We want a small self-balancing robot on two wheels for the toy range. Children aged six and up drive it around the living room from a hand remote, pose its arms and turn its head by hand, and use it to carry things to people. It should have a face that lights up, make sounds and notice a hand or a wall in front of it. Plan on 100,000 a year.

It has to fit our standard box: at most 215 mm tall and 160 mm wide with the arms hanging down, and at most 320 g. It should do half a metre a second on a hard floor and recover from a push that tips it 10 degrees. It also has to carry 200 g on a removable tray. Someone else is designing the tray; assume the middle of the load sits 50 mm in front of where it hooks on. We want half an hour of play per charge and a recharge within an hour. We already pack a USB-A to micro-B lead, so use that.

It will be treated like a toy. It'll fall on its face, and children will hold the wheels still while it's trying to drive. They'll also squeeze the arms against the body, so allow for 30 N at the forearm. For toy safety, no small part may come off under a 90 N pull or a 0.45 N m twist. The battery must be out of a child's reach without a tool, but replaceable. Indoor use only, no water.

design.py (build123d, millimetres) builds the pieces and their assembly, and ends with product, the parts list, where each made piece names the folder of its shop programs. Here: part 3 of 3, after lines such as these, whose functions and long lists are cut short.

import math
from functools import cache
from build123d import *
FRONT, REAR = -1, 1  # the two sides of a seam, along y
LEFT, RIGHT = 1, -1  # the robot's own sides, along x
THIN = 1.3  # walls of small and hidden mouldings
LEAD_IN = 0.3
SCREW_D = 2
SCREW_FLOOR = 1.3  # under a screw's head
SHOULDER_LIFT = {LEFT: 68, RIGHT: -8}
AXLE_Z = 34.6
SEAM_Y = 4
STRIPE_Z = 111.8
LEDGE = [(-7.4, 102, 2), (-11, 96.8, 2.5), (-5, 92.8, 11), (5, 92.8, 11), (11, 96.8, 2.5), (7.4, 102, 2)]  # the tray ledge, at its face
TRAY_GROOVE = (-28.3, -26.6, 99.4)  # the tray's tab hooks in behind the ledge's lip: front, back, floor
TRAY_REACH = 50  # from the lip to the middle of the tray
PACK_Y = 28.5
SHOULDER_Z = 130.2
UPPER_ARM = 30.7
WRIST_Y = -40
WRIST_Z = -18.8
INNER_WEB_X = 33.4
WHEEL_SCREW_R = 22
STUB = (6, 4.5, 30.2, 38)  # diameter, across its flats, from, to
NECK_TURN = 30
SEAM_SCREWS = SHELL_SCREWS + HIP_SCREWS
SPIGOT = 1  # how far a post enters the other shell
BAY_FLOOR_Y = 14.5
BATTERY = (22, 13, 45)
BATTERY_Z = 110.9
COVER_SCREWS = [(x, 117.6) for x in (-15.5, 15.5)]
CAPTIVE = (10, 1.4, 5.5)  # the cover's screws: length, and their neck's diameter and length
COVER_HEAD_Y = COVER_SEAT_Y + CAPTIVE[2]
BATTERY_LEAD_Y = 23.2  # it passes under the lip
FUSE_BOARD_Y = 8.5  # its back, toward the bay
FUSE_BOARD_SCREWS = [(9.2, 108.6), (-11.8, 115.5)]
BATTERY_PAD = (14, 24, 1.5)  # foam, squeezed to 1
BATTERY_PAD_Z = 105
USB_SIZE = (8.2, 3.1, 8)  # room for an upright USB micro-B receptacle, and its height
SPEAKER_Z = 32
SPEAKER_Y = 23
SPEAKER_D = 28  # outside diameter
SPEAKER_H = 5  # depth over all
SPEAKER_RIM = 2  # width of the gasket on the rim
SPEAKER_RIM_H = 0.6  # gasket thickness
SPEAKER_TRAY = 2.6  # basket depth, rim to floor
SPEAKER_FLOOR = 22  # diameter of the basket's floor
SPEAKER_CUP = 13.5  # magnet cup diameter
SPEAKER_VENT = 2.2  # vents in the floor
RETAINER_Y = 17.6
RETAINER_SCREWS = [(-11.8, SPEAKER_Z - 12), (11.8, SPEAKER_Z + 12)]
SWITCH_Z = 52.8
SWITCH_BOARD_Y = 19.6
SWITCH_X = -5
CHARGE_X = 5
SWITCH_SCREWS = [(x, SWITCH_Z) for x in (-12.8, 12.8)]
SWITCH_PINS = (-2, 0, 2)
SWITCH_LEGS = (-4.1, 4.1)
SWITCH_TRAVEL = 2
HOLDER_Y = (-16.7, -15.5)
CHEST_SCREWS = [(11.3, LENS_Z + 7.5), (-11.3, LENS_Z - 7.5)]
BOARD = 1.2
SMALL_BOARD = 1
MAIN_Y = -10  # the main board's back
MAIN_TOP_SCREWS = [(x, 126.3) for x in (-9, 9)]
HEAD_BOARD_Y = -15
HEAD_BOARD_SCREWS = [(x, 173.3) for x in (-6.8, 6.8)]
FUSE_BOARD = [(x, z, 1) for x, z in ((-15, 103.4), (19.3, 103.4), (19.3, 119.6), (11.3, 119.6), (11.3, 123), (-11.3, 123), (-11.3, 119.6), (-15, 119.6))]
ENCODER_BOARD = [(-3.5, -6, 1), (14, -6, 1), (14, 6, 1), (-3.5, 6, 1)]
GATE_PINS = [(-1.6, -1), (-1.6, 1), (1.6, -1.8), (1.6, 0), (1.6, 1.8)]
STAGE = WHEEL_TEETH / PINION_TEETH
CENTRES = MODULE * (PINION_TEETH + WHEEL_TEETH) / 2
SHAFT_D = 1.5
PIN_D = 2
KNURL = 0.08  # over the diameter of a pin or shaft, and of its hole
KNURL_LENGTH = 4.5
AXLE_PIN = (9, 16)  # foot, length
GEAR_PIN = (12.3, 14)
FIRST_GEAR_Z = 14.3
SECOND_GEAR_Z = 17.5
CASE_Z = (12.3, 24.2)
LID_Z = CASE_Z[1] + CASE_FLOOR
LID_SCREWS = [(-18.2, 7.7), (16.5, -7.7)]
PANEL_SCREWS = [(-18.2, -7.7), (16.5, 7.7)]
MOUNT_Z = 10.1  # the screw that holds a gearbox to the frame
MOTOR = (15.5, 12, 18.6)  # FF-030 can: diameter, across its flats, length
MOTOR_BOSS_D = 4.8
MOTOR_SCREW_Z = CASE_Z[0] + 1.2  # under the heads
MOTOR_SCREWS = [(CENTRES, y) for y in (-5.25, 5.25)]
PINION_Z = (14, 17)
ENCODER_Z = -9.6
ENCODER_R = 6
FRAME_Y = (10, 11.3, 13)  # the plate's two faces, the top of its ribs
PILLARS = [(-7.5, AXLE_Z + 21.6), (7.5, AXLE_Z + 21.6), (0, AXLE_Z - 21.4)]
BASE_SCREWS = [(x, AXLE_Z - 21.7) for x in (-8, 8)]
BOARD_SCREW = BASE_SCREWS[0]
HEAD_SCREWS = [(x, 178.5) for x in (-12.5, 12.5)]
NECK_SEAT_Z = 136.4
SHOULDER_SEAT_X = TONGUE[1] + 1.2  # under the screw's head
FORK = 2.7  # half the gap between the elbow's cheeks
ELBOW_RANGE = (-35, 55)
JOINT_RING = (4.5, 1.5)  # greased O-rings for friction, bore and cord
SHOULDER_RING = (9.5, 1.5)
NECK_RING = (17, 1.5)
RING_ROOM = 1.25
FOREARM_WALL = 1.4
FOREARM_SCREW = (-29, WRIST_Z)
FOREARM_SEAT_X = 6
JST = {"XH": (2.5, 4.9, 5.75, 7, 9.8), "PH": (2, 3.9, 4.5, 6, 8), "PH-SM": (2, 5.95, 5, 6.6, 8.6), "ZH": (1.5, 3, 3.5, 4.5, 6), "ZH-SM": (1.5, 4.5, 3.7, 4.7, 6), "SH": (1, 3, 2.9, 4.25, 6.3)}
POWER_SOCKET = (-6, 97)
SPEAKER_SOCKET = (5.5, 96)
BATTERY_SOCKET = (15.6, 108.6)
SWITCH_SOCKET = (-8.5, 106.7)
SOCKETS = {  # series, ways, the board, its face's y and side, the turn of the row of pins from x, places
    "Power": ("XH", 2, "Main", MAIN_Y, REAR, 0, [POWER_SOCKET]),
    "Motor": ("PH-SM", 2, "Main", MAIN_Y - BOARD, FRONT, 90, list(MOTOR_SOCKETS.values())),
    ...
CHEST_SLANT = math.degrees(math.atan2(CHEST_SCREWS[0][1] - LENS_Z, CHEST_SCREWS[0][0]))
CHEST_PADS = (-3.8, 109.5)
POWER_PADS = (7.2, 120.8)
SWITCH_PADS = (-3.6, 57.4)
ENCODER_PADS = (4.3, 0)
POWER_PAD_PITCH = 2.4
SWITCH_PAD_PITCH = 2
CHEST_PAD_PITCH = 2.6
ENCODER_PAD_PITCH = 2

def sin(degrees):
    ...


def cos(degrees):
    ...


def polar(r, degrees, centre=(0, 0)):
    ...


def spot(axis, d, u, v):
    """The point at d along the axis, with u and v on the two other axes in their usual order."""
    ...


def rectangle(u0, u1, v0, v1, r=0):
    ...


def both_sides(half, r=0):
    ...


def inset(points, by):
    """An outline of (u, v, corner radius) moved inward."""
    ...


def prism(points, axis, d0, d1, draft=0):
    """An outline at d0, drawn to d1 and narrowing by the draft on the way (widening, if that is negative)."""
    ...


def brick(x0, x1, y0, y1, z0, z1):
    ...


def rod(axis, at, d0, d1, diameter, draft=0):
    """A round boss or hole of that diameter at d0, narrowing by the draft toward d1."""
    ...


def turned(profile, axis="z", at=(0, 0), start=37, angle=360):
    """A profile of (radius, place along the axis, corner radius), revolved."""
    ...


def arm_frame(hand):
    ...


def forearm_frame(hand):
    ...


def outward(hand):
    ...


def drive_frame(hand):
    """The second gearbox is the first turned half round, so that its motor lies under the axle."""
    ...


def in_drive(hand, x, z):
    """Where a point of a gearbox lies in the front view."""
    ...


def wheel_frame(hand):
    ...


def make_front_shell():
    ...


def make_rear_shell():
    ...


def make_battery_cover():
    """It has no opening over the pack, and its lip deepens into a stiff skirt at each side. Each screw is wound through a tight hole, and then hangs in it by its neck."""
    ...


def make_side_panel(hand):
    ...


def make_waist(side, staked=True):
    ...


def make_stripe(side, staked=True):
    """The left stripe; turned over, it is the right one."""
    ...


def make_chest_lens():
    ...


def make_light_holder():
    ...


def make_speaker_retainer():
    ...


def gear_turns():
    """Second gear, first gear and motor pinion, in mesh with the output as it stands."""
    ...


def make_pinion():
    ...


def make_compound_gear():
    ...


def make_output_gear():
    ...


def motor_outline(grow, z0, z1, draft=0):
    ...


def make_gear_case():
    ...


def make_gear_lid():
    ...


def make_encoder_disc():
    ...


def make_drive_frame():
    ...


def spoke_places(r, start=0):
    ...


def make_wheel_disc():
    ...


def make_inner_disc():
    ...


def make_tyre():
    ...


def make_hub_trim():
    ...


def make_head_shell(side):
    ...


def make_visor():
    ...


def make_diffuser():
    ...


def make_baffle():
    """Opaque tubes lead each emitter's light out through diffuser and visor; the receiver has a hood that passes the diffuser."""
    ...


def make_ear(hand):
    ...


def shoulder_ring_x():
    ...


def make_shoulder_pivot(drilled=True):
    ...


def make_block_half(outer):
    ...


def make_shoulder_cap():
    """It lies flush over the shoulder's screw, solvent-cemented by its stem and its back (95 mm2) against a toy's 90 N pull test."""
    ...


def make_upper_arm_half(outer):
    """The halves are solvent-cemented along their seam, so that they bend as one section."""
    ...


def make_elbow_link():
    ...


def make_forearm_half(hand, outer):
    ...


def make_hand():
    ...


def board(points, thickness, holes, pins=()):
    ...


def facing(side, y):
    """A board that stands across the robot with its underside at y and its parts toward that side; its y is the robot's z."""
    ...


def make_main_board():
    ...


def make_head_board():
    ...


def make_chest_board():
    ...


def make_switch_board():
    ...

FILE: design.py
def make_fuse_board():
    return board(FUSE_BOARD, BOARD, FUSE_BOARD_SCREWS)


def gate_pins():
    return [((-ENCODER_Z + u, v), 0.7) for u, v in GATE_PINS]


def make_encoder_board():
    return board(ENCODER_BOARD, SMALL_BOARD, [(0, 0)], gate_pins())


def encoder_frame(hand):
    return drive_frame(hand) * Plane((CENTRES, -FRAME_Y[2] - SMALL_BOARD, 0), x_dir=(0, 0, -1), z_dir=(0, 1, 0)).location


# Bought parts


def make_screw(length, d=SCREW_D, head=3.8, high=1.66, point=1.6):
    """Pan head screw with a cross recess."""
    with BuildPart() as screw:
        add(turned([(0, -length), (0.2 if point else d / 2 - 0.2, -length), (d / 2, (point or 0.2) - length), (d / 2, 0), (head / 2, 0), (head / 2, high * 0.58), (head * 0.34, high), (0, high)]))
        with Locations((0, 0, high)):
            Box(head * 0.55, head * 0.13, high, mode=Mode.SUBTRACT)
            Box(head * 0.13, head * 0.55, high, mode=Mode.SUBTRACT)
    return screw.part


def make_captive_screw():
    length, neck_d, neck = CAPTIVE
    with BuildPart() as screw:
        add(make_screw(length, point=0.8))
        add(turned(rectangle(neck_d / 2, SCREW_D, -neck, 0)), mode=Mode.SUBTRACT)
    return screw.part


def make_pin(length):  # its knurled foot is drawn plain, over the ridges
    r, ridge = PIN_D / 2, (PIN_D + KNURL) / 2
    with BuildPart() as pin:
        add(turned([(0, 0), (ridge - LEAD_IN, 0), (ridge, LEAD_IN), (ridge, KNURL_LENGTH - 0.2), (r, KNURL_LENGTH), (r, length - LEAD_IN), (r - LEAD_IN, length), (0, length)]))
    return pin.part


def make_ring(bore, cord):
    with BuildPart() as ring:
        Torus((bore + cord) / 2, cord / 2)
    return ring.part


def make_motor():
    face, back = CASE_Z[0], CASE_Z[0] - MOTOR[2]
    with BuildPart() as motor:
        add(motor_outline(0, back + 2.5, face))
        add(motor_outline(-0.2, back, back + 2.5))  # end cap
        add(rod("z", (CENTRES, 0), back - 1, face + 1.2, MOTOR_BOSS_D))
        add([brick(CENTRES - MOTOR[1] / 2 - 1.2, CENTRES - 4, y - 0.8, y + 0.8, back + 1, back + 1.3) for y in (-2.5, 2.5)])  # terminals
        add(rod("z", (CENTRES, 0), back - 2, face + 2, SHAFT_D + 0.04), mode=Mode.SUBTRACT)
        add([rod("z", at, face - 2.5, face + 1, 1.6) for at in MOTOR_SCREWS], mode=Mode.SUBTRACT)
    return motor.part


def make_motor_shaft():  # its knurled ends are drawn plain, over the ridges
    r, ridge, rear, (hub, front) = SHAFT_D / 2, (SHAFT_D + KNURL) / 2, ENCODER_Z - 0.8, PINION_Z
    with BuildPart() as shaft:
        add(turned([(0, rear), (ridge - 0.2, rear), (ridge, rear + 0.2), (ridge, ENCODER_Z + 1.8), (r, ENCODER_Z + 2), (r, hub), (ridge, hub + 0.2), (ridge, front - 0.2), (ridge - 0.2, front), (0, front)]))
    return shaft.part


def make_light_gate():
    reach = FRAME_Y[2] - ENCODER_R + 2.3
    with BuildPart() as gate:
        Box(4.8, 5.2, reach, align=(Align.CENTER, Align.CENTER, Align.MIN))
        with Locations((0, 0, reach)):
            Box(1.8, 6, 6, mode=Mode.SUBTRACT)
        with Locations(*((u, v, -0.9) for u, v in GATE_PINS)):
            Cylinder(0.25, 2)
    return gate.part


def make_battery():
    with BuildPart() as pack:
        Box(*BATTERY)
        fillet(pack.edges(), 1.5)
    return pack.part


def socket_size(name):
    """Length, width, height, and height with its plug."""
    series, ways = SOCKETS[name][:2]
    pitch, ends, *rest = JST[series]
    return pitch * (ways - 1) + ends, *rest


def make_socket(name):  # without its pins
    length, width, high, _ = socket_size(name)
    with BuildPart() as socket:
        Box(length, width, high, align=(Align.CENTER, Align.CENTER, Align.MIN))
        with Locations((0, 0, high)):
            Box(length - 1, width - 1, 2 * (high - 1.5), mode=Mode.SUBTRACT)
            Box(1.2, width, high, align=(Align.CENTER, Align.MIN, Align.CENTER), mode=Mode.SUBTRACT)  # keyway
    return socket.part


def make_plug(name):
    length, width, high, mated = socket_size(name)
    with BuildPart() as plug:
        with Locations((0, 0, high)):
            Box(length - 0.98, width - 0.98, high - 1.6, align=(Align.CENTER, Align.CENTER, Align.MAX))  # a friction fit
            Box(1, width / 2, high / 2 - 0.2, align=(Align.CENTER, Align.MIN, Align.MAX))  # key
            Box(length, width, mated - high, align=(Align.CENTER, Align.CENTER, Align.MIN))
    return plug.part


def make_battery_pad():
    with BuildPart() as pad:
        Box(*BATTERY_PAD, align=(Align.CENTER, Align.CENTER, Align.MIN))
    return pad.part


def make_speaker_basket():
    a, b, g = SPEAKER_D / 2 - SPEAKER_RIM - 0.8, SPEAKER_FLOOR / 2, -SPEAKER_RIM_H
    with BuildPart() as basket:
        with BuildSketch(Plane.XZ):  # 0.5 mm sheet, pressed to a tray with a flat rim
            with BuildLine():
                Polyline((0, -SPEAKER_TRAY), (b, -SPEAKER_TRAY), (a, g), (SPEAKER_D / 2, g), (SPEAKER_D / 2, g - 0.5), (a + 0.5, g - 0.5), (b + 0.4, -SPEAKER_TRAY - 0.5), (0, -SPEAKER_TRAY - 0.5), close=True)
            make_face()
        revolve(axis=Axis.Z)
        with PolarLocations((SPEAKER_CUP + SPEAKER_FLOOR) / 4, 6):
            Cylinder(SPEAKER_VENT / 2, 100, mode=Mode.SUBTRACT)
        with Locations((0, 0, -SPEAKER_H)):
            Cylinder(SPEAKER_CUP / 2, SPEAKER_H - SPEAKER_TRAY, align=(Align.CENTER, Align.CENTER, Align.MIN))  # the magnet in its cup
        fillet(basket.edges().group_by(Axis.Z)[0], 0.5)
    return basket.part


def make_speaker_cone():
    a, g, c = SPEAKER_D / 2 - SPEAKER_RIM, -SPEAKER_RIM_H, SPEAKER_CUP * 0.36
    roll, low = 0.07 * SPEAKER_D, -SPEAKER_TRAY + 0.6
    with BuildPart() as cone:
        with BuildSketch(Plane.XZ):  # rim, roll, cone and dome: one curve drawn twice, 0.25 mm apart
            with BuildLine():
                for up in (0, 0.25):
                    Line((a - 0.02, g + up), (a - 0.8, g + up))
                    ThreePointArc((a - 0.8, g + up), (a - 0.8 - roll / 2, g + up + 0.1 * roll), (a - 0.8 - roll, g + up))
                    Line((a - 0.8 - roll, g + up), (c, low + up))
                    ThreePointArc((c, low + up), (c / 2, low + up + 0.19 * c), (0, low + up + 0.25 * c))
                Line((a - 0.02, g), (a - 0.02, g + 0.25))
                Line((0, low + 0.25 * c), (0, low + 0.25 * c + 0.25))
            make_face()
        revolve(axis=Axis.Z)
    return cone.part


def make_speaker_gasket():
    with BuildPart() as gasket:
        Cylinder(SPEAKER_D / 2, SPEAKER_RIM_H, align=(Align.CENTER, Align.CENTER, Align.MAX))
        Cylinder(SPEAKER_D / 2 - SPEAKER_RIM, SPEAKER_RIM_H, align=(Align.CENTER, Align.CENTER, Align.MAX), mode=Mode.SUBTRACT)
    return gasket.part


def make_speaker_terminals():
    wide = (SPEAKER_FLOOR - SPEAKER_CUP) / 2 - 0.6
    with BuildPart() as terminals:
        with Locations((0, -(SPEAKER_FLOOR + SPEAKER_CUP) / 4, -SPEAKER_TRAY - 0.5)):
            Box(SPEAKER_CUP * 0.38, wide, 0.6, align=(Align.CENTER, Align.CENTER, Align.MAX))
        with Locations((-SPEAKER_CUP * 0.1, -(SPEAKER_FLOOR + SPEAKER_CUP) / 4, -SPEAKER_TRAY - 1.1), (SPEAKER_CUP * 0.1, -(SPEAKER_FLOOR + SPEAKER_CUP) / 4, -SPEAKER_TRAY - 1.1)):
            Cylinder(min(wide, SPEAKER_CUP * 0.2) * 0.4, 0.2, align=(Align.CENTER, Align.CENTER, Align.MAX))  # solder
    return terminals.part


def make_charging_socket():  # without its pins
    """USB micro-B: its mouth is 6.9 x 1.85, with two corners cut, round a tongue of 5 x 0.6."""
    mouth = both_sides([(2.7, -0.925), (3.45, -0.175), (3.45, 0.925)])
    with BuildPart() as socket:
        add(prism(inset(mouth, -0.3), "z", 0, USB_SIZE[2]))
        add(prism(mouth, "z", USB_SIZE[2] - 3.5, USB_SIZE[2] + 1), mode=Mode.SUBTRACT)
        add(brick(-2.5, 2.5, 0.05, 0.65, 1, USB_SIZE[2] - 0.8))
    return socket.part


def make_switch_body():
    with BuildPart() as body:
        Box(8.6, 4.4, 4.5, align=(Align.CENTER, Align.CENTER, Align.MIN))
        with Locations((0, 0, 4.5)):
            Box(2 + SWITCH_TRAVEL, 1.7, 2, mode=Mode.SUBTRACT)
        with Locations(*((x, 0, -1.2) for x in SWITCH_PINS)):
            Box(0.6, 0.4, 3)
        with Locations(*((x, 0, -1) for x in SWITCH_LEGS)):
            Box(0.3, 1.1, 3)
    return body.part


def make_switch_lever():
    with BuildPart() as lever:
        with Locations((-SWITCH_TRAVEL / 2, 0, 3.55)):
            Box(2, 1.5, 4.95, align=(Align.CENTER, Align.CENTER, Align.MIN))
    return lever.part


def seated(axis, at, d, way, x_dir=None):
    """A part whose own z points along that axis, one way or the other."""
    return Plane(spot(axis, d, *at), x_dir=x_dir, z_dir=spot(axis, way, 0, 0)).location


def copies(name, *numbers):
    return [f"{name}-{n}" for n in numbers]


def put(names, way, travel):
    return {"put": [names] if isinstance(names, str) else names, "from": [round(v, 5) for v in way], "travel": travel}


def direction(frame, x, y, z):
    return tuple((frame * Pos(x, y, z)).position - frame.position)


def hinge(name, on, frame, axis, **more):
    return {"name": name, "type": "hinge", "on": on, "moves": name, "at": tuple(frame.position), "axis": direction(frame, *axis), **more}


def wires(d, colours, *stations):
    """Wires side by side, through stations of (place, direction, step from wire to wire) and, off the body, the name of what carries them."""
    point = lambda k, at, way, step, on="body": [on, tuple(Vector(at) + Vector(step) * (k - (len(colours) - 1) / 2)), tuple(Vector(way).normalized())]
    return [{"d": d, "finish": f"{colour} rubber", "through": [point(k, *station) for station in stations]} for k, colour in enumerate(colours)]


def across(pitch):
    return pitch, 0, 0


def socket_frames(name):
    *_, y, side, turn, places = SOCKETS[name]
    return [seated("y", at, y, side, (cos(turn), 0, sin(turn))) for at in places]


def at_plug(name, n=1, order=1, leaving=False):
    """The station where a lead's wires enter its plug, or leave it."""
    frame, pitch = socket_frames(name)[n - 1], JST[SOCKETS[name][0]][0]
    return tuple((frame * Pos(0, 0, socket_size(name)[3])).position), direction(frame, 0, 0, 1 if leaving else -1), direction(frame, order * pitch, 0, 0)


if __name__ == "__main__":
    SIDES = (LEFT, RIGHT)
    screw_5, screw_6, screw_7, screw_8 = (make_screw(length) for length in (5, 6, 7, 8))
    motor_screw = make_screw(3, 1.6, 3.2, 1.3, 0)
    stripes = {side: make_stripe(side) for side in (FRONT, REAR)}
    turned_over = Pos(0, 0, STRIPE_Z) * Rot(0, 180, 0) * Pos(0, 0, -STRIPE_Z)
    case, lid, pinion, gear, output = make_gear_case(), make_gear_lid(), make_pinion(), make_compound_gear(), make_output_gear()
    axle_pin, gear_pin = make_pin(AXLE_PIN[1]), make_pin(GEAR_PIN[1])
    motor, shaft, encoder_disc, encoder_board, gate = make_motor(), make_motor_shaft(), make_encoder_disc(), make_encoder_board(), make_light_gate()
    wheel_disc, inner_disc, tyre, trim = make_wheel_disc(), make_inner_disc(), make_tyre(), make_hub_trim()
    pivot, outer_block, inner_block, cap = make_shoulder_pivot(), make_block_half(True), make_block_half(False), make_shoulder_cap()
    outer_upper, inner_upper, link, fist = make_upper_arm_half(True), make_upper_arm_half(False), make_elbow_link(), make_hand()
    joint_ring, shoulder_ring = make_ring(*JOINT_RING), make_ring(*SHOULDER_RING)
    rotor = {hand: drive_frame(hand) * Pos(CENTRES, 0, 0) * Rot(0, 0, gear_turns()[2]) for hand in SIDES}
    first = {hand: drive_frame(hand) * Pos(0, 0, FIRST_GEAR_Z) * Rot(0, 0, gear_turns()[1]) for hand in SIDES}
    second = {hand: drive_frame(hand) * Pos(-CENTRES, 0, SECOND_GEAR_Z) * Rot(0, 0, gear_turns()[0]) for hand in SIDES}
    shoulder = {hand: Pos(0, SEAM_Y, SHOULDER_Z) * Rot(-SHOULDER_LIFT[hand], 0, 0) * outward(hand) for hand in SIDES}
    arm = {hand: arm_frame(hand) * outward(hand) for hand in SIDES}
    wrist = {hand: forearm_frame(hand) * Pos(0, WRIST_Y, WRIST_Z) for hand in SIDES}
    switch = seated("y", (SWITCH_X, SWITCH_Z), SWITCH_BOARD_Y, REAR, (1, 0, 0))
    speaker = seated("y", (0, SPEAKER_Z), SPEAKER_Y, REAR, (1, 0, 0))
    assembly = Compound(children=[
        Location() * make_front_shell(),  # Front shell-1
        Location() * make_rear_shell(),  # Rear shell-1
        Location() * make_battery_cover(),  # Battery cover-1
        Location() * make_side_panel(LEFT),  # Left side panel-1
        Location() * make_side_panel(RIGHT),  # Right side panel-1
        Location() * make_waist(FRONT),  # Front waist-1
        Location() * make_waist(REAR),  # Rear waist-1
        *[place * stripes[FRONT] for place in (Location(), turned_over)],  # Front stripe
        *[place * stripes[REAR] for place in (Location(), turned_over)],  # Rear stripe
        Location() * make_chest_lens(),  # Chest lens-1
        Location() * make_light_holder(),  # Light holder-1
        facing(FRONT, HOLDER_Y[1] + SMALL_BOARD) * make_chest_board(),  # Chest board-1
        *[seated("y", at, HOLDER_Y[1] + SMALL_BOARD, REAR) * screw_7 for at in CHEST_SCREWS],  # Chest screw
        *[seated("y", at, SEAM_Y + SPIGOT + SCREW_FLOOR, REAR) * screw_8 for at in SEAM_SCREWS],  # Shell screw

        *[seated("y", at, FRAME_Y[2] + SCREW_FLOOR, REAR) * screw_8 for at in BASE_SCREWS],  # Base screw
        Pos(0, BAY_FLOOR_Y + BATTERY[1] / 2, BATTERY_Z) * make_battery(),  # Battery-1
        seated("y", (0, BATTERY_PAD_Z), PACK_Y, FRONT, (1, 0, 0)) * make_battery_pad(),  # Battery pad-1
        facing(FRONT, FUSE_BOARD_Y) * make_fuse_board(),  # Fuse board-1
        *[seated("y", at, FUSE_BOARD_Y - BOARD, FRONT) * screw_5 for at in FUSE_BOARD_SCREWS],  # Fuse board screw
        *[place * make_socket("Power") for place in socket_frames("Power")],  # Power socket
        *[place * make_plug("Power") for place in socket_frames("Power")],  # Power plug
        *[place * make_socket("Motor") for place in socket_frames("Motor")],  # Motor socket
        *[place * make_plug("Motor") for place in socket_frames("Motor")],  # Motor plug
        *[place * make_socket("Encoder") for place in socket_frames("Encoder")],  # Encoder socket
        *[place * make_plug("Encoder") for place in socket_frames("Encoder")],  # Encoder plug
        *[place * make_socket("Speaker") for place in socket_frames("Speaker")],  # Speaker socket
        *[place * make_plug("Speaker") for place in socket_frames("Speaker")],  # Speaker plug
        *[place * make_socket("Chest") for place in socket_frames("Chest")],  # Chest socket
        *[place * make_plug("Chest") for place in socket_frames("Chest")],  # Chest plug
        *[place * make_socket("Head") for place in socket_frames("Head")],  # Head socket
        *[place * make_plug("Head") for place in socket_frames("Head")],  # Head plug
        *[place * make_socket("Face") for place in socket_frames("Face")],  # Face socket
        *[place * make_plug("Face") for place in socket_frames("Face")],  # Face plug
        *[place * make_socket("Battery") for place in socket_frames("Battery")],  # Battery socket
        *[place * make_plug("Battery") for place in socket_frames("Battery")],  # Battery plug
        *[place * make_socket("Switch") for place in socket_frames("Switch")],  # Switch socket
        *[place * make_plug("Switch") for place in socket_frames("Switch")],  # Switch plug
        *[seated("y", at, COVER_HEAD_Y, REAR) * make_captive_screw() for at in COVER_SCREWS],  # Cover screw
        speaker * make_speaker_basket(),  # Speaker basket-1
        speaker * make_speaker_cone(),  # Speaker cone-1
        speaker * make_speaker_gasket(),  # Speaker gasket-1
        speaker * make_speaker_terminals(),  # Speaker terminals-1
        Location() * make_speaker_retainer(),  # Speaker retainer-1
        *[seated("y", at, RETAINER_Y - THIN, FRONT) * screw_6 for at in RETAINER_SCREWS],  # Retainer screw
        facing(REAR, SWITCH_BOARD_Y - BOARD) * make_switch_board(),  # Switch board-1
        switch * make_switch_body(),  # Main switch-1
        switch * make_switch_lever(),  # Main switch lever-1
        seated("y", (CHARGE_X, SWITCH_Z), SWITCH_BOARD_Y, REAR, (-1, 0, 0)) * make_charging_socket(),  # Charging socket-1
        *[seated("y", at, SWITCH_BOARD_Y - BOARD, FRONT) * screw_6 for at in SWITCH_SCREWS],  # Switch board screw
        Location() * make_drive_frame(),  # Drive frame-1
        *[seated("y", at, MAIN_Y + SCREW_FLOOR, REAR) * screw_8 for at in PILLARS],  # Frame screw
        facing(FRONT, MAIN_Y) * make_main_board(),  # Main board-1
        seated("y", BOARD_SCREW, MAIN_Y - BOARD, FRONT) * screw_6,  # Main board screw-1
        *[seated("y", at, MAIN_Y, REAR) * screw_6 for at in MAIN_TOP_SCREWS],  # Board top screw
        *[drive_frame(hand) * case for hand in SIDES],  # Gear case
        *[drive_frame(hand) * lid for hand in SIDES],  # Gear lid
        *[drive_frame(hand) * Pos(*at, LID_Z) * screw_6 for hand in SIDES for at in LID_SCREWS],  # Lid screw
        *[drive_frame(hand) * Pos(*at, LID_Z + SCREW_FLOOR) * screw_8 for hand in SIDES for at in PANEL_SCREWS],  # Panel screw
        *[seated("y", in_drive(hand, 0, MOUNT_Z), FRAME_Y[1], REAR) * screw_6 for hand in SIDES],  # Gearbox screw
        *[drive_frame(hand) * Pos(0, 0, AXLE_PIN[0]) * axle_pin for hand in SIDES],  # Axle pin
        *[drive_frame(hand) * Pos(-CENTRES, 0, GEAR_PIN[0]) * gear_pin for hand in SIDES],  # Gear pin
        *[drive_frame(hand) * motor for hand in SIDES],  # Motor
        *[rotor[hand] * shaft for hand in SIDES],  # Motor shaft
        *[drive_frame(hand) * Pos(*at, MOTOR_SCREW_Z) * motor_screw for hand in SIDES for at in MOTOR_SCREWS],  # Motor screw
        *[rotor[hand] * Pos(0, 0, PINION_Z[0]) * pinion for hand in SIDES],  # Pinion
        *[rotor[hand] * Pos(0, 0, ENCODER_Z) * encoder_disc for hand in SIDES],  # Encoder disc
        *[stage[hand] * gear for hand in SIDES for stage in (first, second)],  # Compound gear
        *[wheel_frame(hand) * output for hand in SIDES],  # Output gear
        *[encoder_frame(hand) * encoder_board for hand in SIDES],  # Encoder board
        *[encoder_frame(hand) * Pos(-ENCODER_Z, 0, SMALL_BOARD) * gate for hand in SIDES],  # Light gate
        *[encoder_frame(hand) * Rot(180, 0, 0) * screw_5 for hand in SIDES],  # Encoder screw
        *[wheel_frame(hand) * wheel_disc for hand in SIDES],  # Wheel disc
        *[wheel_frame(hand) * inner_disc for hand in SIDES],  # Inner disc
        *[wheel_frame(hand) * tyre for hand in SIDES],  # Tyre
        *[wheel_frame(hand) * trim for hand in SIDES],  # Hub trim
        *[wheel_frame(hand) * seated("z", at, INNER_WEB_X, -1) * screw_6 for hand in SIDES for at in spoke_places(WHEEL_SCREW_R, 60)],  # Disc screw
        *[wheel_frame(hand) * Pos(0, 0, STUB[3] + SCREW_FLOOR) * screw_8 for hand in SIDES],  # Hub screw
        Location() * make_head_shell(FRONT),  # Front head shell-1
        Location() * make_head_shell(REAR),  # Rear head shell-1
        Location() * make_visor(),  # Visor-1
        Location() * make_diffuser(),  # Face diffuser-1
        Location() * make_baffle(),  # Light baffle-1
        facing(FRONT, HEAD_BOARD_Y + SMALL_BOARD) * make_head_board(),  # Head board-1
        *[seated("y", at, HEAD_BOARD_Y + SMALL_BOARD, REAR) * screw_8 for at in HEAD_BOARD_SCREWS],  # Head board screw
        *[seated("y", at, SPIGOT + SCREW_FLOOR, REAR) * screw_8 for at in HEAD_SCREWS],  # Head screw
        Location() * make_ear(LEFT),  # Left ear cup-1
        Location() * make_ear(RIGHT),  # Right ear cup-1
        Pos(0, 0, NECK_SEAT_Z - RING_ROOM / 2) * make_ring(*NECK_RING),  # Neck ring-1
        *[shoulder[hand] * pivot for hand in SIDES],  # Shoulder pivot
        *[shoulder[hand] * seated("x", (0, 0), shoulder_ring_x(), 1) * shoulder_ring for hand in SIDES],  # Shoulder ring
        *[arm[hand] * inner_block for hand in SIDES],  # Inner shoulder block
        *[arm[hand] * outer_block for hand in SIDES],  # Outer shoulder block
        *[arm[hand] * seated("x", (0, 0), SHOULDER_SEAT_X, 1) * screw_8 for hand in SIDES],  # Shoulder screw
        *[arm[hand] * cap for hand in SIDES],  # Shoulder cap
        *[arm[hand] * outer_upper for hand in SIDES],  # Outer upper arm
        *[arm[hand] * inner_upper for hand in SIDES],  # Inner upper arm
        *[arm[hand] * seated("x", (0, -UPPER_ARM), -FORK - 1.6, -1) * screw_6 for hand in SIDES],  # Elbow screw
        *[arm[hand] * seated("x", (0, -UPPER_ARM), way * (FORK - RING_ROOM / 2), 1) * joint_ring for hand in SIDES for way in (1, -1)],  # Elbow ring
        *[forearm_frame(hand) * link for hand in SIDES],  # Elbow link
        forearm_frame(LEFT) * make_forearm_half(LEFT, True),  # Left outer forearm-1
        forearm_frame(LEFT) * make_forearm_half(LEFT, False),  # Left inner forearm-1
        forearm_frame(RIGHT) * make_forearm_half(RIGHT, True),  # Right outer forearm-1
        forearm_frame(RIGHT) * make_forearm_half(RIGHT, False),  # Right inner forearm-1
        *[forearm_frame(hand) * seated("x", FOREARM_SCREW, -hand * (FOREARM_SEAT_X + SCREW_FLOOR), -hand) * screw_8 for hand in SIDES],  # Forearm screw
        *[wrist[hand] * fist for hand in SIDES],  # Hand
        *[wrist[hand] * seated("y", (0, 0), FOREARM_WALL + RING_ROOM / 2, 1) * joint_ring for hand in SIDES],  # Wrist ring
    ])

    RED, BLACK, WHITE = "#d42a1c paint", "#1c1c1e plastic", "white plastic"
    made = {
        ("ABS", RED): ["Front shell", "Rear shell", "Battery cover", "Front head shell", "Rear head shell", "Inner shoulder block", "Outer shoulder block", "Left outer forearm", "Left inner forearm", "Right outer forearm", "Right inner forearm"],
        ("ABS", BLACK): ["Left side panel", "Right side panel", "Front waist", "Rear waist", "Front stripe", "Rear stripe", "Light holder", "Light baffle", "Left ear cup", "Right ear cup", "Outer upper arm", "Inner upper arm", "Elbow link", "Hand", "Inner disc"],
        ("ABS", "#38383a plastic"): ["Wheel disc"],
        ("ABS", WHITE): ["Speaker retainer", "Drive frame", "Gear case", "Shoulder cap"],
        ("ABS", "#d5d6d9 paint"): ["Hub trim"],
        ("acetal (POM)", WHITE): ["Gear lid", "Compound gear", "Shoulder pivot"],
        ("acetal (POM)", BLACK): ["Encoder disc"],
        ("PA6", "#e8dcc0 plastic"): ["Pinion", "Output gear"],
        ("PC", "#0c0c0e plastic"): ["Visor"],  # smoked; it passes infrared
        ("PC", "#dcdcde plastic"): ["Chest lens", "Face diffuser"],  # milky
        ("rubber NR", "black rubber"): ["Tyre"],
        ("FR4", "green"): ["Main board", "Head board", "Chest board", "Switch board", "Fuse board", "Encoder board"],
    }
    standard = {
        "TAPPING 2x5": ["Encoder screw", "Fuse board screw"],
        "TAPPING 2x6": ["Disc screw", "Retainer screw", "Switch board screw", "Main board screw", "Board top screw", "Lid screw", "Gearbox screw", "Elbow screw"],
        "TAPPING 2x7": ["Chest screw"],
        "TAPPING 2x8": ["Shell screw", "Base screw", "Frame screw", "Panel screw", "Hub screw", "Head screw", "Head board screw", "Shoulder screw", "Forearm screw"],
        "ISO7045 M1.6x3": ["Motor screw"],  # with a nylon locking patch
        "ORING 4.5x1.5": ["Elbow ring", "Wrist ring"],
        "ORING 9.5x1.5": ["Shoulder ring"],
        "ORING 17x1.5": ["Neck ring"],
    }
    MOTOR_NAME = "brushed DC motor FF-030, 7.4 V, 12500 rpm, 3.2 mN m and 1 A at stall, with suppression capacitor, double shaft with knurled ends"
    SWITCH_NAME = "slide switch SPDT, 8.6 x 4.4, 2 mm travel, lever 4"
    SPEAKER_NAME = "small loudspeaker 28 x 5, 8 ohm, 0.5 W"
    pieces = {name: {"folder": name.lower().replace(" ", "_"), "material": material, "finish": finish} for (material, finish), names in made.items() for name in names}
    for name in ("Front waist", "Rear waist", "Front stripe", "Rear stripe"):
        pieces[name]["set"] = True  # their pegs are heat-staked inside the shells
    pieces |= {name: {"bought": size} for size, names in standard.items() for name in names}
    pieces |= {
        "Motor": {"bought": MOTOR_NAME, "material": "steel", "finish": "zinc steel", "grams": 10.5, "threads": [{"male": False, "d": 1.6, "pitch": 0.35, "from": [*at, CASE_Z[0]], "to": [*at, CASE_Z[0] - 2.5]} for at in MOTOR_SCREWS]},
        "Motor shaft": {"bought": MOTOR_NAME, "material": "steel", "finish": "steel", "grams": 0.5},
        **{name: {"bought": f"steel gear shaft {PIN_D} x {length}, knurled at one end", "material": "steel", "finish": "steel", "grams": 0.4} for name, (_, length) in (("Axle pin", AXLE_PIN), ("Gear pin", GEAR_PIN))},
        "Battery pad": {"bought": "self-adhesive EVA foam pad 24 x 14 x 1.5", "material": "foam", "finish": "black", "grams": 0.05},
        "Light gate": {"bought": "two-channel slotted photo-interrupter, 1.8 mm gap, channels 1.25 apart, 3.3 V", "material": "PBT-GF30", "finish": BLACK, "grams": 0.3},
        "Battery": {"bought": "lithium polymer battery, 2 cells, 7.4 V, 400 mAh, 45 x 22 x 13, with balancing protection board and 10k thermistor, three wires", "material": "lithium polymer", "finish": "#3a6fc4 plastic", "grams": 23},
        "Cover screw": {"bought": "captive pan head tapping screw 2 x 10, necked to 1.4 over 5.5", "material": "steel", "finish": "zinc steel", "grams": 0.25, "threads": [{"male": True, "d": SCREW_D, "pitch": -0.6, "from": [0, 0, -CAPTIVE[2]], "to": [0, 0, -CAPTIVE[0]]}]},
        **{f"{name} {part}": {"bought": f"keyed JST {series} {kind}, {ways} ways", "material": "PA6", "finish": WHITE} for name, (series, ways, *_) in SOCKETS.items() for part, kind in (("socket", "header"), ("plug", "crimp housing"))},
        "Speaker basket": {"bought": SPEAKER_NAME, "material": "zinc steel", "finish": "zinc steel", "grams": 5.2},
        "Speaker cone": {"bought": SPEAKER_NAME, "material": "paper or polyester film", "finish": "black", "grams": 0.16, "flexible": True},
        "Speaker gasket": {"bought": SPEAKER_NAME, "material": "grey board", "finish": "grey", "grams": 0.08},
        "Speaker terminals": {"bought": SPEAKER_NAME, "material": "epoxy board with solder pads", "finish": "green", "grams": 0.03},
        "Charging socket": {"bought": "USB micro-B receptacle, upright, with through-hole legs", "material": "stainless steel", "finish": "steel", "grams": 0.4},
        "Main switch": {"bought": SWITCH_NAME, "material": "zinc steel", "finish": "zinc steel", "grams": 0.37},
        "Main switch lever": {"bought": SWITCH_NAME, "material": "pom", "finish": BLACK, "grams": 0.04},
    }

    UP, DOWN, AHEAD, BEHIND = (0, 0, 1), (0, 0, -1), (0, -1, 0), (0, 1, 0)
    bodies = {"body": [], "main switch": ["Main switch lever-1"]}
    bodies["neck"] = [*(f"{name}-1" for name in ("Front head shell", "Rear head shell", "Visor", "Face diffuser", "Light baffle", "Head board", "Left ear cup", "Right ear cup", "Neck ring", "Face socket", "Face plug")), *copies("Head board screw", 1, 2), *copies("Head screw", 1, 2)]
    joints = [
        hinge("neck", "body", Pos(0, 0, NECK_SEAT_Z), UP, range=[-NECK_TURN, NECK_TURN], holds_by=["Neck ring-1", "Front shell-1"]),
        {"name": "main switch", "type": "slide", "on": "body", "moves": "main switch", "at": tuple(switch.position), "axis": [1, 0, 0], "range": [0, SWITCH_TRAVEL]},
    ]
    stops = [{"joint": "neck", "at": at, "between": ["Front head shell-1", "Front shell-1"]} for at in (-NECK_TURN, NECK_TURN)]
    joins = [["Front waist-1", "Front shell-1", "stake"], ["Rear waist-1", "Rear shell-1", "stake"], ["Battery pad-1", "Battery cover-1", "glue"], *([f"{name}-1", "Switch board-1", "solder"] for name in ("Main switch", "Charging socket"))]
    for name, (_, _, carrier, *_, places) in SOCKETS.items():
        for n in range(1, len(places) + 1):
            joins += [[f"{name} socket-{n}", f"{carrier} board-1", "solder"], [f"{name} plug-{n}", f"{name} socket-{n}", "press"]]
    couples, drives, groups, drive_leads = [], [], [], []
    POWER_COLOURS = ("red", "black")
    for n, (hand, side) in enumerate(zip(SIDES, ("left", "right")), 1):
        own = lambda *names: [f"{name}-{n}" for name in names]
        pair = lambda name: copies(name, 2 * n - 1, 2 * n)
        first_gear, second_gear = pair("Compound gear")
        outer_ring, inner_ring = pair("Elbow ring")
        disc_screws = copies("Disc screw", 3 * n - 2, 3 * n - 1, 3 * n)
        outer_forearm, inner_forearm = (f"{side.title()} {half} forearm-1" for half in ("outer", "inner"))
        out, inward = (hand, 0, 0), (-hand, 0, 0)
        arm_out, arm_in = (direction(arm[hand], way, 0, 0) for way in (1, -1))
        bodies |= {
            f"{side} wheel": [*own("Output gear", "Wheel disc", "Inner disc", "Tyre", "Hub trim", "Hub screw"), *disc_screws],
            f"{side} second gear": [second_gear],
            f"{side} first gear": [first_gear],
            f"{side} rotor": own("Motor shaft", "Pinion", "Encoder disc"),
            f"{side} shoulder": own("Shoulder pivot", "Shoulder ring", "Inner shoulder block", "Outer shoulder block", "Shoulder screw", "Shoulder cap", "Outer upper arm", "Inner upper arm", "Elbow screw"),
            f"{side} elbow": [*own("Elbow link", "Forearm screw"), outer_ring, inner_ring, outer_forearm, inner_forearm],
            f"{side} wrist": own("Hand", "Wrist ring"),
        }
        joints += [hinge(f"{side} {name}", "body", frame, (0, 0, hand)) for name, frame in (("wheel", drive_frame(hand) * Pos(0, 0, LID_Z)), ("second gear", second[hand]), ("first gear", first[hand]), ("rotor", rotor[hand]))]
        joints += [
            hinge(f"{side} shoulder", "body", Pos(hand * shoulder_ring_x(), SEAM_Y, SHOULDER_Z), (-1, 0, 0), holds_by=[*own("Shoulder ring"), "Front shell-1"]),
            hinge(f"{side} elbow", f"{side} shoulder", forearm_frame(hand), (-1, 0, 0), range=ELBOW_RANGE, holds_by=[outer_ring, *own("Outer upper arm")]),
            hinge(f"{side} wrist", f"{side} elbow", wrist[hand], AHEAD, holds_by=[*own("Wrist ring"), outer_forearm]),
        ]
        stops += [{"joint": f"{side} elbow", "at": at, "between": own("Elbow link", "Outer upper arm")} for at in ELBOW_RANGE]
        train = [("wheel", *own("Output gear")), ("second gear", second_gear), ("first gear", first_gear), ("rotor", *own("Pinion"))]
        couples += [{"follows": f"{side} {fast}", "drive": f"{side} {slow}", "ratio": -STAGE, "between": [small, large]} for (slow, large), (fast, small) in zip(train, train[1:])]
        # 12,500 rpm and 3.2 mN m an ampere through 32.8 to 1, at 90% a stage; 7.4 V drive 0.91 A through winding, bridge and fuse
        drives.append({"joint": f"{side} wheel", "by": own("Motor", "Motor shaft"), "rated": 0.025, "peak": 0.07, "speed": 2280})
        joins += [[*own(a, b), how] for a, b, how in (("Pinion", "Motor shaft", "press"), ("Encoder disc", "Motor shaft", "press"), ("Light gate", "Encoder board", "solder"), ("Hub trim", "Wheel disc", "snap"), ("Wheel disc", "Output gear", "press"), ("Shoulder cap", "Outer shoulder block", "glue"), ("Inner upper arm", "Outer upper arm", "glue"))]
        joins += [[name, *own("Gear case"), "press"] for name in own("Axle pin", "Gear pin")]
        joins += [[*own("Front stripe"), "Front shell-1", "stake"], [*own("Rear stripe"), "Rear shell-1", "stake"], *([f"{side.title()} ear cup-1", f"{half} head shell-1", "snap"] for half in ("Front", "Rear")), [outer_forearm, inner_forearm, "press"]]
        groups += [
            {"group": f"{side} motor", "steps": [{"put": own("Motor", "Motor shaft")}, put(own("Encoder disc"), inward, 6)]},
            {"group": f"{side} gearbox", "steps": [{"put": own("Gear case")}, put(own("Axle pin", "Gear pin"), out, 16), put(f"@{side} motor", inward, 16), put(pair("Motor screw"), out, 16), put(own("Pinion"), out, 14), put(first_gear, out, 14), put(second_gear, out, 12), put(own("Output gear"), out, 10), put(own("Gear lid"), out, 18), put(pair("Lid screw"), out, 20)]},
            {"group": f"{side} encoder", "steps": [{"put": own("Encoder board")}, put(own("Light gate"), AHEAD, 5)]},
            {"group": f"{side} wheel", "steps": [{"put": own("Wheel disc")}, put(own("Tyre"), inward, 12), put(own("Inner disc"), inward, 10), put(disc_screws, inward, 12)]},
            {"group": f"{side} hand", "steps": [{"put": own("Hand")}, put(own("Wrist ring"), direction(wrist[hand], *BEHIND), 6)]},
            {"group": f"{side} forearm", "steps": [{"put": [outer_forearm]}, put(own("Elbow link"), arm_in, 16), put(f"@{side} hand", arm_in, 20), put(inner_forearm, arm_in, 20), put(own("Forearm screw"), arm_in, 16), put(outer_ring, arm_out, 14), put(inner_ring, arm_in, 14)]},
            {"group": f"{side} arm", "steps": [{"put": [f"@{side} forearm"]}, put(own("Outer upper arm"), arm_out, 20), put(own("Inner upper arm"), arm_in, 20), put(own("Elbow screw"), arm_in, 16), put(own("Inner shoulder block"), arm_in, 10), put(own("Outer shoulder block"), arm_out, 10), put(own("Shoulder pivot"), arm_in, 12), put(own("Shoulder screw"), arm_out, 14), put(own("Shoulder cap"), arm_out, 6), put(own("Shoulder ring"), inward, 8)]},
        ]
        near = lambda x, y, dz: (hand * x, y, AXLE_Z + hand * dz)
        drive_leads += wires(
            0.8, POWER_COLOURS,
            (near(CASE_Z[0] - MOTOR[2] + 1.15, 0, 3.3), (hand, -1, -hand * 0.6), (0, -5, 0)),
            (near(1.4, MAIN_Y + 1, 1.2), AHEAD, (hand * 0.7, 0, hand * 0.7)),
            (near(2.4, MAIN_Y - 8, 1.2), (hand * 0.25, -1, 0), (hand * 0.6, 0, hand * 0.7)),
            (near(8.2, MAIN_Y - 13.4, 1.5), out, (0, 0, hand * 1.6)),
            at_plug("Motor", n, hand),
        )
        drive_leads += wires(
            0.55, ("black", "#3a6fc4", "#d8a020", "red"),
            (near(-ENCODER_PADS[0], FRAME_Y[2] + SMALL_BOARD, CENTRES), (0, 0.5, -hand), (0, 0, -hand * ENCODER_PAD_PITCH)),
            (near(-4, FRAME_Y[2] + 2.1, 4.8), (0, 0, -hand), across(hand * 0.6)),
            (near(-3.8, FRAME_Y[0] + 1, 1.3), AHEAD, across(hand * 0.6)),
            (near(-3.8, 0, 0.6), AHEAD, across(hand * 0.6)),
            (near(-3.8, MAIN_Y - 5, 1), AHEAD, across(hand * 0.6)),
            (near(-9.6, MAIN_Y - 10.8, 4.6), (-hand, 0, hand * 0.8), (hand * 0.6, 0, hand * 0.6)),
            (near(-14.9, MAIN_Y - 9.4, 7.6), (-hand * 0.25, 0, hand), across(hand * 1.3)),
            at_plug("Encoder", n, hand),
        )

    chest_step = polar(CHEST_PAD_PITCH, CHEST_SLANT + 90)
    switch_back = SWITCH_BOARD_Y - BOARD
    product = {
        "name": "WLtoys F1 two-wheeled balancing robot",
        "yearly": 100000,
        "pieces": pieces,
        "bodies": bodies,
        "joins": joins,
        "joints": joints,
        "stops": stops,
        "couples": couples,
        "drives": drives,
        "balances": True,
        "rolls": {"along": AHEAD, "wheels": [["left wheel", "Tyre-1"], ["right wheel", "Tyre-2"]]},
        "tools": [{"on": "Front shell-1", "at": [0, TRAY_GROOVE[0] - TRAY_REACH, LEDGE[0][1]], "payload_kg": 0.2}],
        "carries": [{"on": ["Front shell-1"], "newtons": 2}],
        # Rails: CELL, 7.4 V, runs from the protected pack through the bay's connector to the fuse board's 2.6 A resettable fuse.
        #   VBAT, 7.4 V and 2.4 A at most, leaves a 10 A MOSFET there by the power lead to the main board's J1.
        #   The main switch, the only stop control, opens that MOSFET and so cuts all loads.
        #   +3V3, 0.6 A (lights 0.11, encoders 0.04, logic 0.05, sound 0.4 at its peaks), comes from the main board's 2 A step-down converter.
        #   VBUS, 5 V and 1 A, comes from the USB micro-B socket, which is dead without a lead, to the fuse board's step-up charger
        #   (8.4 V, 0.55 A). That reads the pack's thermistor on the third wire, and works only while the main switch is off.
        # Motors: 0.9 A each at stall, from two DRV8838 bridges (1.8 A each), by two wires each to J2 and J3.
        #   A resettable fuse in each (it holds 0.35 A and trips from 0.7) cuts off a blocked motor.
        # Encoders: +3V3 and two channels each to the controller's timers, by four wires each to J4 and J5.
        # Speaker: from the PAM8302 amplifier at J6. Chest light: from a controller's output at J8.
        # Head: face lights, two infrared emitters and the receiver, by seven wires through the neck to J7.
        # The inertial sensor and the 2.4 GHz radio are on the main board. There is no brake and no fan.
        "cables": [
            # The pack's lead is long enough to be plugged into the empty bay, with the pack held beside it
            *wires(
                1.1, ("white", "black", "red"),
                ((-7, BATTERY_LEAD_Y, BATTERY_Z - BATTERY[2] / 2), DOWN, (0, 1.2, 0)),
                ((-3.5, BATTERY_LEAD_Y, 84.9), (1, 0, 0), (0, 1.2, 0)),
                ((7.5, BATTERY_LEAD_Y, 84.9), (1, 0, 0), (0, 1.2, 0)),
                ((12.7, BATTERY_LEAD_Y, 89.4), (0.4, 0, 0.9), (0, 1.2, 0)),
                ((BATTERY_SOCKET[0], BATTERY_LEAD_Y, 97), UP, (0, 1.2, 0)),
                ((BATTERY_SOCKET[0], BATTERY_LEAD_Y, 102.2), UP, (0, 1.2, 0)),
                at_plug("Battery"),
            ),
            *wires(
                0.8, ("red", "white", "black"),
                ((SWITCH_PADS[0], switch_back, SWITCH_PADS[1]), AHEAD, across(SWITCH_PAD_PITCH)),
                ((-4.4, 14.7, 61), (0, -0.3, 1), across(1.1)),
                ((-4.4, 11, 69), (0, -0.25, 1), across(0.9)),
                ((-6.5, 10, 94), UP, across(0.9)),
                ((-8, 4, 101.5), AHEAD, across(1.4)),
                ((SWITCH_SOCKET[0], -1.2, 101.5), AHEAD, across(2)),
                ((SWITCH_SOCKET[0], -3.8, 104.1), UP, across(2)),
                at_plug("Switch"),
            ),
            # Power and speaker leads have loops, so that they are plugged in while the rear shell lies beside the front one
            *wires(
                1.1, POWER_COLOURS,
                ((POWER_PADS[0], FUSE_BOARD_Y - BOARD, POWER_PADS[1]), AHEAD, across(-POWER_PAD_PITCH)),
                ((8.4, 2, 115.5), (0.2, 0, -1), across(-1.6)),
                ((10.6, 2, 100), DOWN, (-0.9, 0.9, 0)),
                ((9, 3, 79), DOWN, (0, 1.2, 0)),
                ((1.5, 3.5, 72), (-1, 0, 0), (0, 1.2, 0)),
                ((POWER_SOCKET[0], 4.2, 79.5), UP, (0.9, 0.9, 0)),
                ((POWER_SOCKET[0], 4.2, 92.6), UP, across(2)),
                at_plug("Power"),
            ),
            *wires(
                0.8, ("white", "black"),
                ((0, SPEAKER_Y - 3.9, SPEAKER_Z + 8.9), (0.3, -1, 0), across(-2.7)),
                ((1, RETAINER_Y - THIN, SPEAKER_Z + 8.9), (0.6, -1, 0.25), (-1.2, -0.4, 0)),
                ((5.6, 14.9, 46.5), UP, across(-1)),
                ((3, 15, 56), (-0.1, -0.1, 1), across(-1)),
                ((3, 11.5, 68), (0, -0.1, 1), across(-1)),
                ((4.5, 11, 97), UP, across(-1)),
                ((4.5, 8, 100), AHEAD, across(-1)),
                ((4.5, 5, 97), DOWN, across(-1)),
                ((4.5, 5, 81), DOWN, across(-1)),
                ((4.8, 2, 78), AHEAD, across(-1)),
                ((5.2, -1, 81), UP, across(-1)),
                ((SPEAKER_SOCKET[0], -1, 93), UP, across(-1.3)),
                at_plug("Speaker", order=-1),
            ),
            # The chest lead passes round the main board's edge, and is plugged in once that is screwed down
            *wires(
                0.7, ("red", "white"),
                ((CHEST_PADS[0], HOLDER_Y[1] + SMALL_BOARD, CHEST_PADS[1]), (0, 0.5, -0.9), (chest_step[0], 0, chest_step[1])),
                ((-3.8, -13.6, 102.5), DOWN, across(-0.8)),
                ((-8, -14.2, 92), (-1, 0, -0.6), (-0.4, 0, 0.7)),
                ((-14.5, -10.5, 89), BEHIND, (0, 0, 0.8)),
                ((-14, -1, 88), (0.2, 1, 0), (0, 0, 0.8)),
                ((-9.5, 1.5, 88), (1, -0.1, 0), (0, 0, 0.8)),
                ((-4, -0.3, 88.8), (1, -0.2, 0), (0, 1.1, 0.3)),
                at_plug("Chest", order=2),
            ),
            *wires(
                0.6, (*POWER_COLOURS, "white", "grey", "#3a6fc4", "green", "#d8a020"),
                (*at_plug("Face", leaving=True), "neck"),
                ((0, 1.5, 153), DOWN, across(0.7), "neck"),
                ((0, 1.5, NECK_SEAT_Z + 3), DOWN, (0, 0.8, 0), "neck"),
                ((0, 3, 128), DOWN, across(-0.8)),
                at_plug("Head", order=-1),
            ),
            *drive_leads,
        ],
        "order": [
            *groups,
            {"group": "main", "steps": [{"put": ["Main board-1"]}, put([*copies("Motor socket", 1, 2), *copies("Encoder socket", 1, 2)], AHEAD, 6), put([f"{name} socket-1" for name in ("Power", "Speaker", "Chest", "Head")], BEHIND, 6)]},
            {"group": "face", "steps": [{"put": ["Head board-1"]}, put("Face socket-1", BEHIND, 6), put("Face plug-1", BEHIND, 6)]},
            {"group": "drive", "steps": [
                {"put": ["Drive frame-1"]},
                put("@left gearbox", AHEAD, 30),
                put("@right gearbox", AHEAD, 30),
                put(copies("Gearbox screw", 1, 2), BEHIND, 12),
                put("@left encoder", BEHIND, 14),
                put("@right encoder", BEHIND, 14),
                put(copies("Encoder screw", 1, 2), BEHIND, 10),
                put("@main", AHEAD, 14),
                put("Main board screw-1", AHEAD, 12),
                put([*copies("Motor plug", 1, 2), *copies("Encoder plug", 1, 2)], AHEAD, 8),
                put("Left side panel-1", (LEFT, 0, 0), 30),
                put("Right side panel-1", (RIGHT, 0, 0), 30),
                put(copies("Panel screw", 1, 2), (LEFT, 0, 0), 22),
                put(copies("Panel screw", 3, 4), (RIGHT, 0, 0), 22),
            ]},
            {"group": "head", "steps": [
                {"put": ["Front head shell-1"]},
                *[put(f"{name}-1", BEHIND, 35) for name in ("Visor", "Face diffuser", "Light baffle")],
                put("@face", BEHIND, 35),
                put(copies("Head board screw", 1, 2), BEHIND, 25),
                put("Rear head shell-1", BEHIND, 18),
                put(copies("Head screw", 1, 2), BEHIND, 36),
                put("Left ear cup-1", (LEFT, 0, 0), 30),
                put("Right ear cup-1", (RIGHT, 0, 0), 30),
                put("Neck ring-1", DOWN, 8),
            ]},
            {"group": "switch", "steps": [{"put": ["Switch board-1"]}, put(["Main switch-1", "Main switch lever-1"], BEHIND, 6), put("Charging socket-1", BEHIND, 6)]},
            {"group": "fuse", "steps": [{"put": ["Fuse board-1"]}, put("Battery socket-1", BEHIND, 6), put("Switch socket-1", AHEAD, 6)]},
            {"group": "cover", "steps": [{"put": ["Battery cover-1"]}, put("Battery pad-1", AHEAD, 6)]},
            {"group": "back", "steps": [
                {"put": ["Rear shell-1"]},
                put(["Rear waist-1", *copies("Rear stripe", 1, 2)], BEHIND, 30),
                put([f"Speaker {part}-1" for part in ("basket", "cone", "gasket", "terminals")], AHEAD, 25),
                put("Speaker retainer-1", AHEAD, 25),
                put(copies("Retainer screw", 1, 2), AHEAD, 22),
                put("@switch", AHEAD, 28),
                put(copies("Switch board screw", 1, 2), AHEAD, 24),
                put("@fuse", AHEAD, 20),
                put(copies("Fuse board screw", 1, 2), AHEAD, 14),
                put("Switch plug-1", AHEAD, 8),
            ]},
            {"put": ["Front shell-1"]},
            put(["Front waist-1", *copies("Front stripe", 1, 2)], AHEAD, 36),
            *[put(f"{name}-1", BEHIND, 36) for name in ("Chest lens", "Light holder", "Chest board")],
            put(copies("Chest screw", 1, 2), BEHIND, 28),
            put("@drive", BEHIND, 36),
            put([*copies("Frame screw", 1, 2, 3), *copies("Board top screw", 1, 2)], BEHIND, 42),
            put("@head", BEHIND, 40),
            put("@left arm", BEHIND, 20),
            put("@right arm", BEHIND, 20),
            put([f"{name} plug-1" for name in ("Chest", "Head", "Power", "Speaker")], BEHIND, 20),
            put("@back", BEHIND, 30),
            put([*copies("Shell screw", 1, 2, 3, 4, 5, 6), *copies("Base screw", 1, 2)], BEHIND, 34),
            *[step for n, (hand, side) in enumerate(zip(SIDES, ("left", "right")), 1) for step in (put(f"@{side} wheel", (hand, 0, 0), 10), put(f"Hub screw-{n}", (hand, 0, 0), 14), put(f"Hub trim-{n}", (hand, 0, 0), 10))],
            put("Battery plug-1", BEHIND, 20),
            put("Battery-1", BEHIND, 18),
            put("@cover", BEHIND, 14),
            *[put(f"Cover screw-{n}", BEHIND, 20) | {"lead": 0.6, "at": [x, COVER_HEAD_Y, z]} for n, (x, z) in enumerate(COVER_SCREWS, 1)],
        ],
        "show": [
            {"move": {"main switch": SWITCH_TRAVEL}, "seconds": 0.3},
            {"light": True, "seconds": 0.4},
            {"move": {"roll": 160, "neck": -25}, "seconds": 1.5},
            {"move": {"left shoulder": 50, "left elbow": -30, "left wrist": 90, "right shoulder": 80, "right elbow": 40, "right wrist": -90, "neck": 25}, "seconds": 1.4},
            {"move": {"left shoulder": -50, "left elbow": 25, "left wrist": 0, "right shoulder": 25, "right elbow": 0, "right wrist": 0, "neck": 0}, "seconds": 1.2},
            {"move": {"roll": 0, "left shoulder": 0, "left elbow": 0, "right shoulder": 0}, "seconds": 1.5},
        ],
        "spec": {"size": [None, None, 191], "grams": 283, "volts": 7.4, "watts": 3, "run_hours": 0.5, "loads": [
            *[{"joint": name, "newton_metres": 0.45} for name in ("neck", "left elbow")],  # a toy's twist test; the right arm is the left one's mirror image
            {"on": "Right outer forearm-1", "newtons": 30, "way": direction(arm[RIGHT], -1, 0, 0), "at": tuple((forearm_frame(RIGHT) * Pos(-12, *FOREARM_SCREW)).position)},  # the arm pressed inward
            {"on": "Front shell-1", "newtons": 15, "way": AHEAD, "at": [0, TRAY_GROOVE[0], LEDGE[0][1] - 1]},  # the loaded tray's tab
        ]},
    }
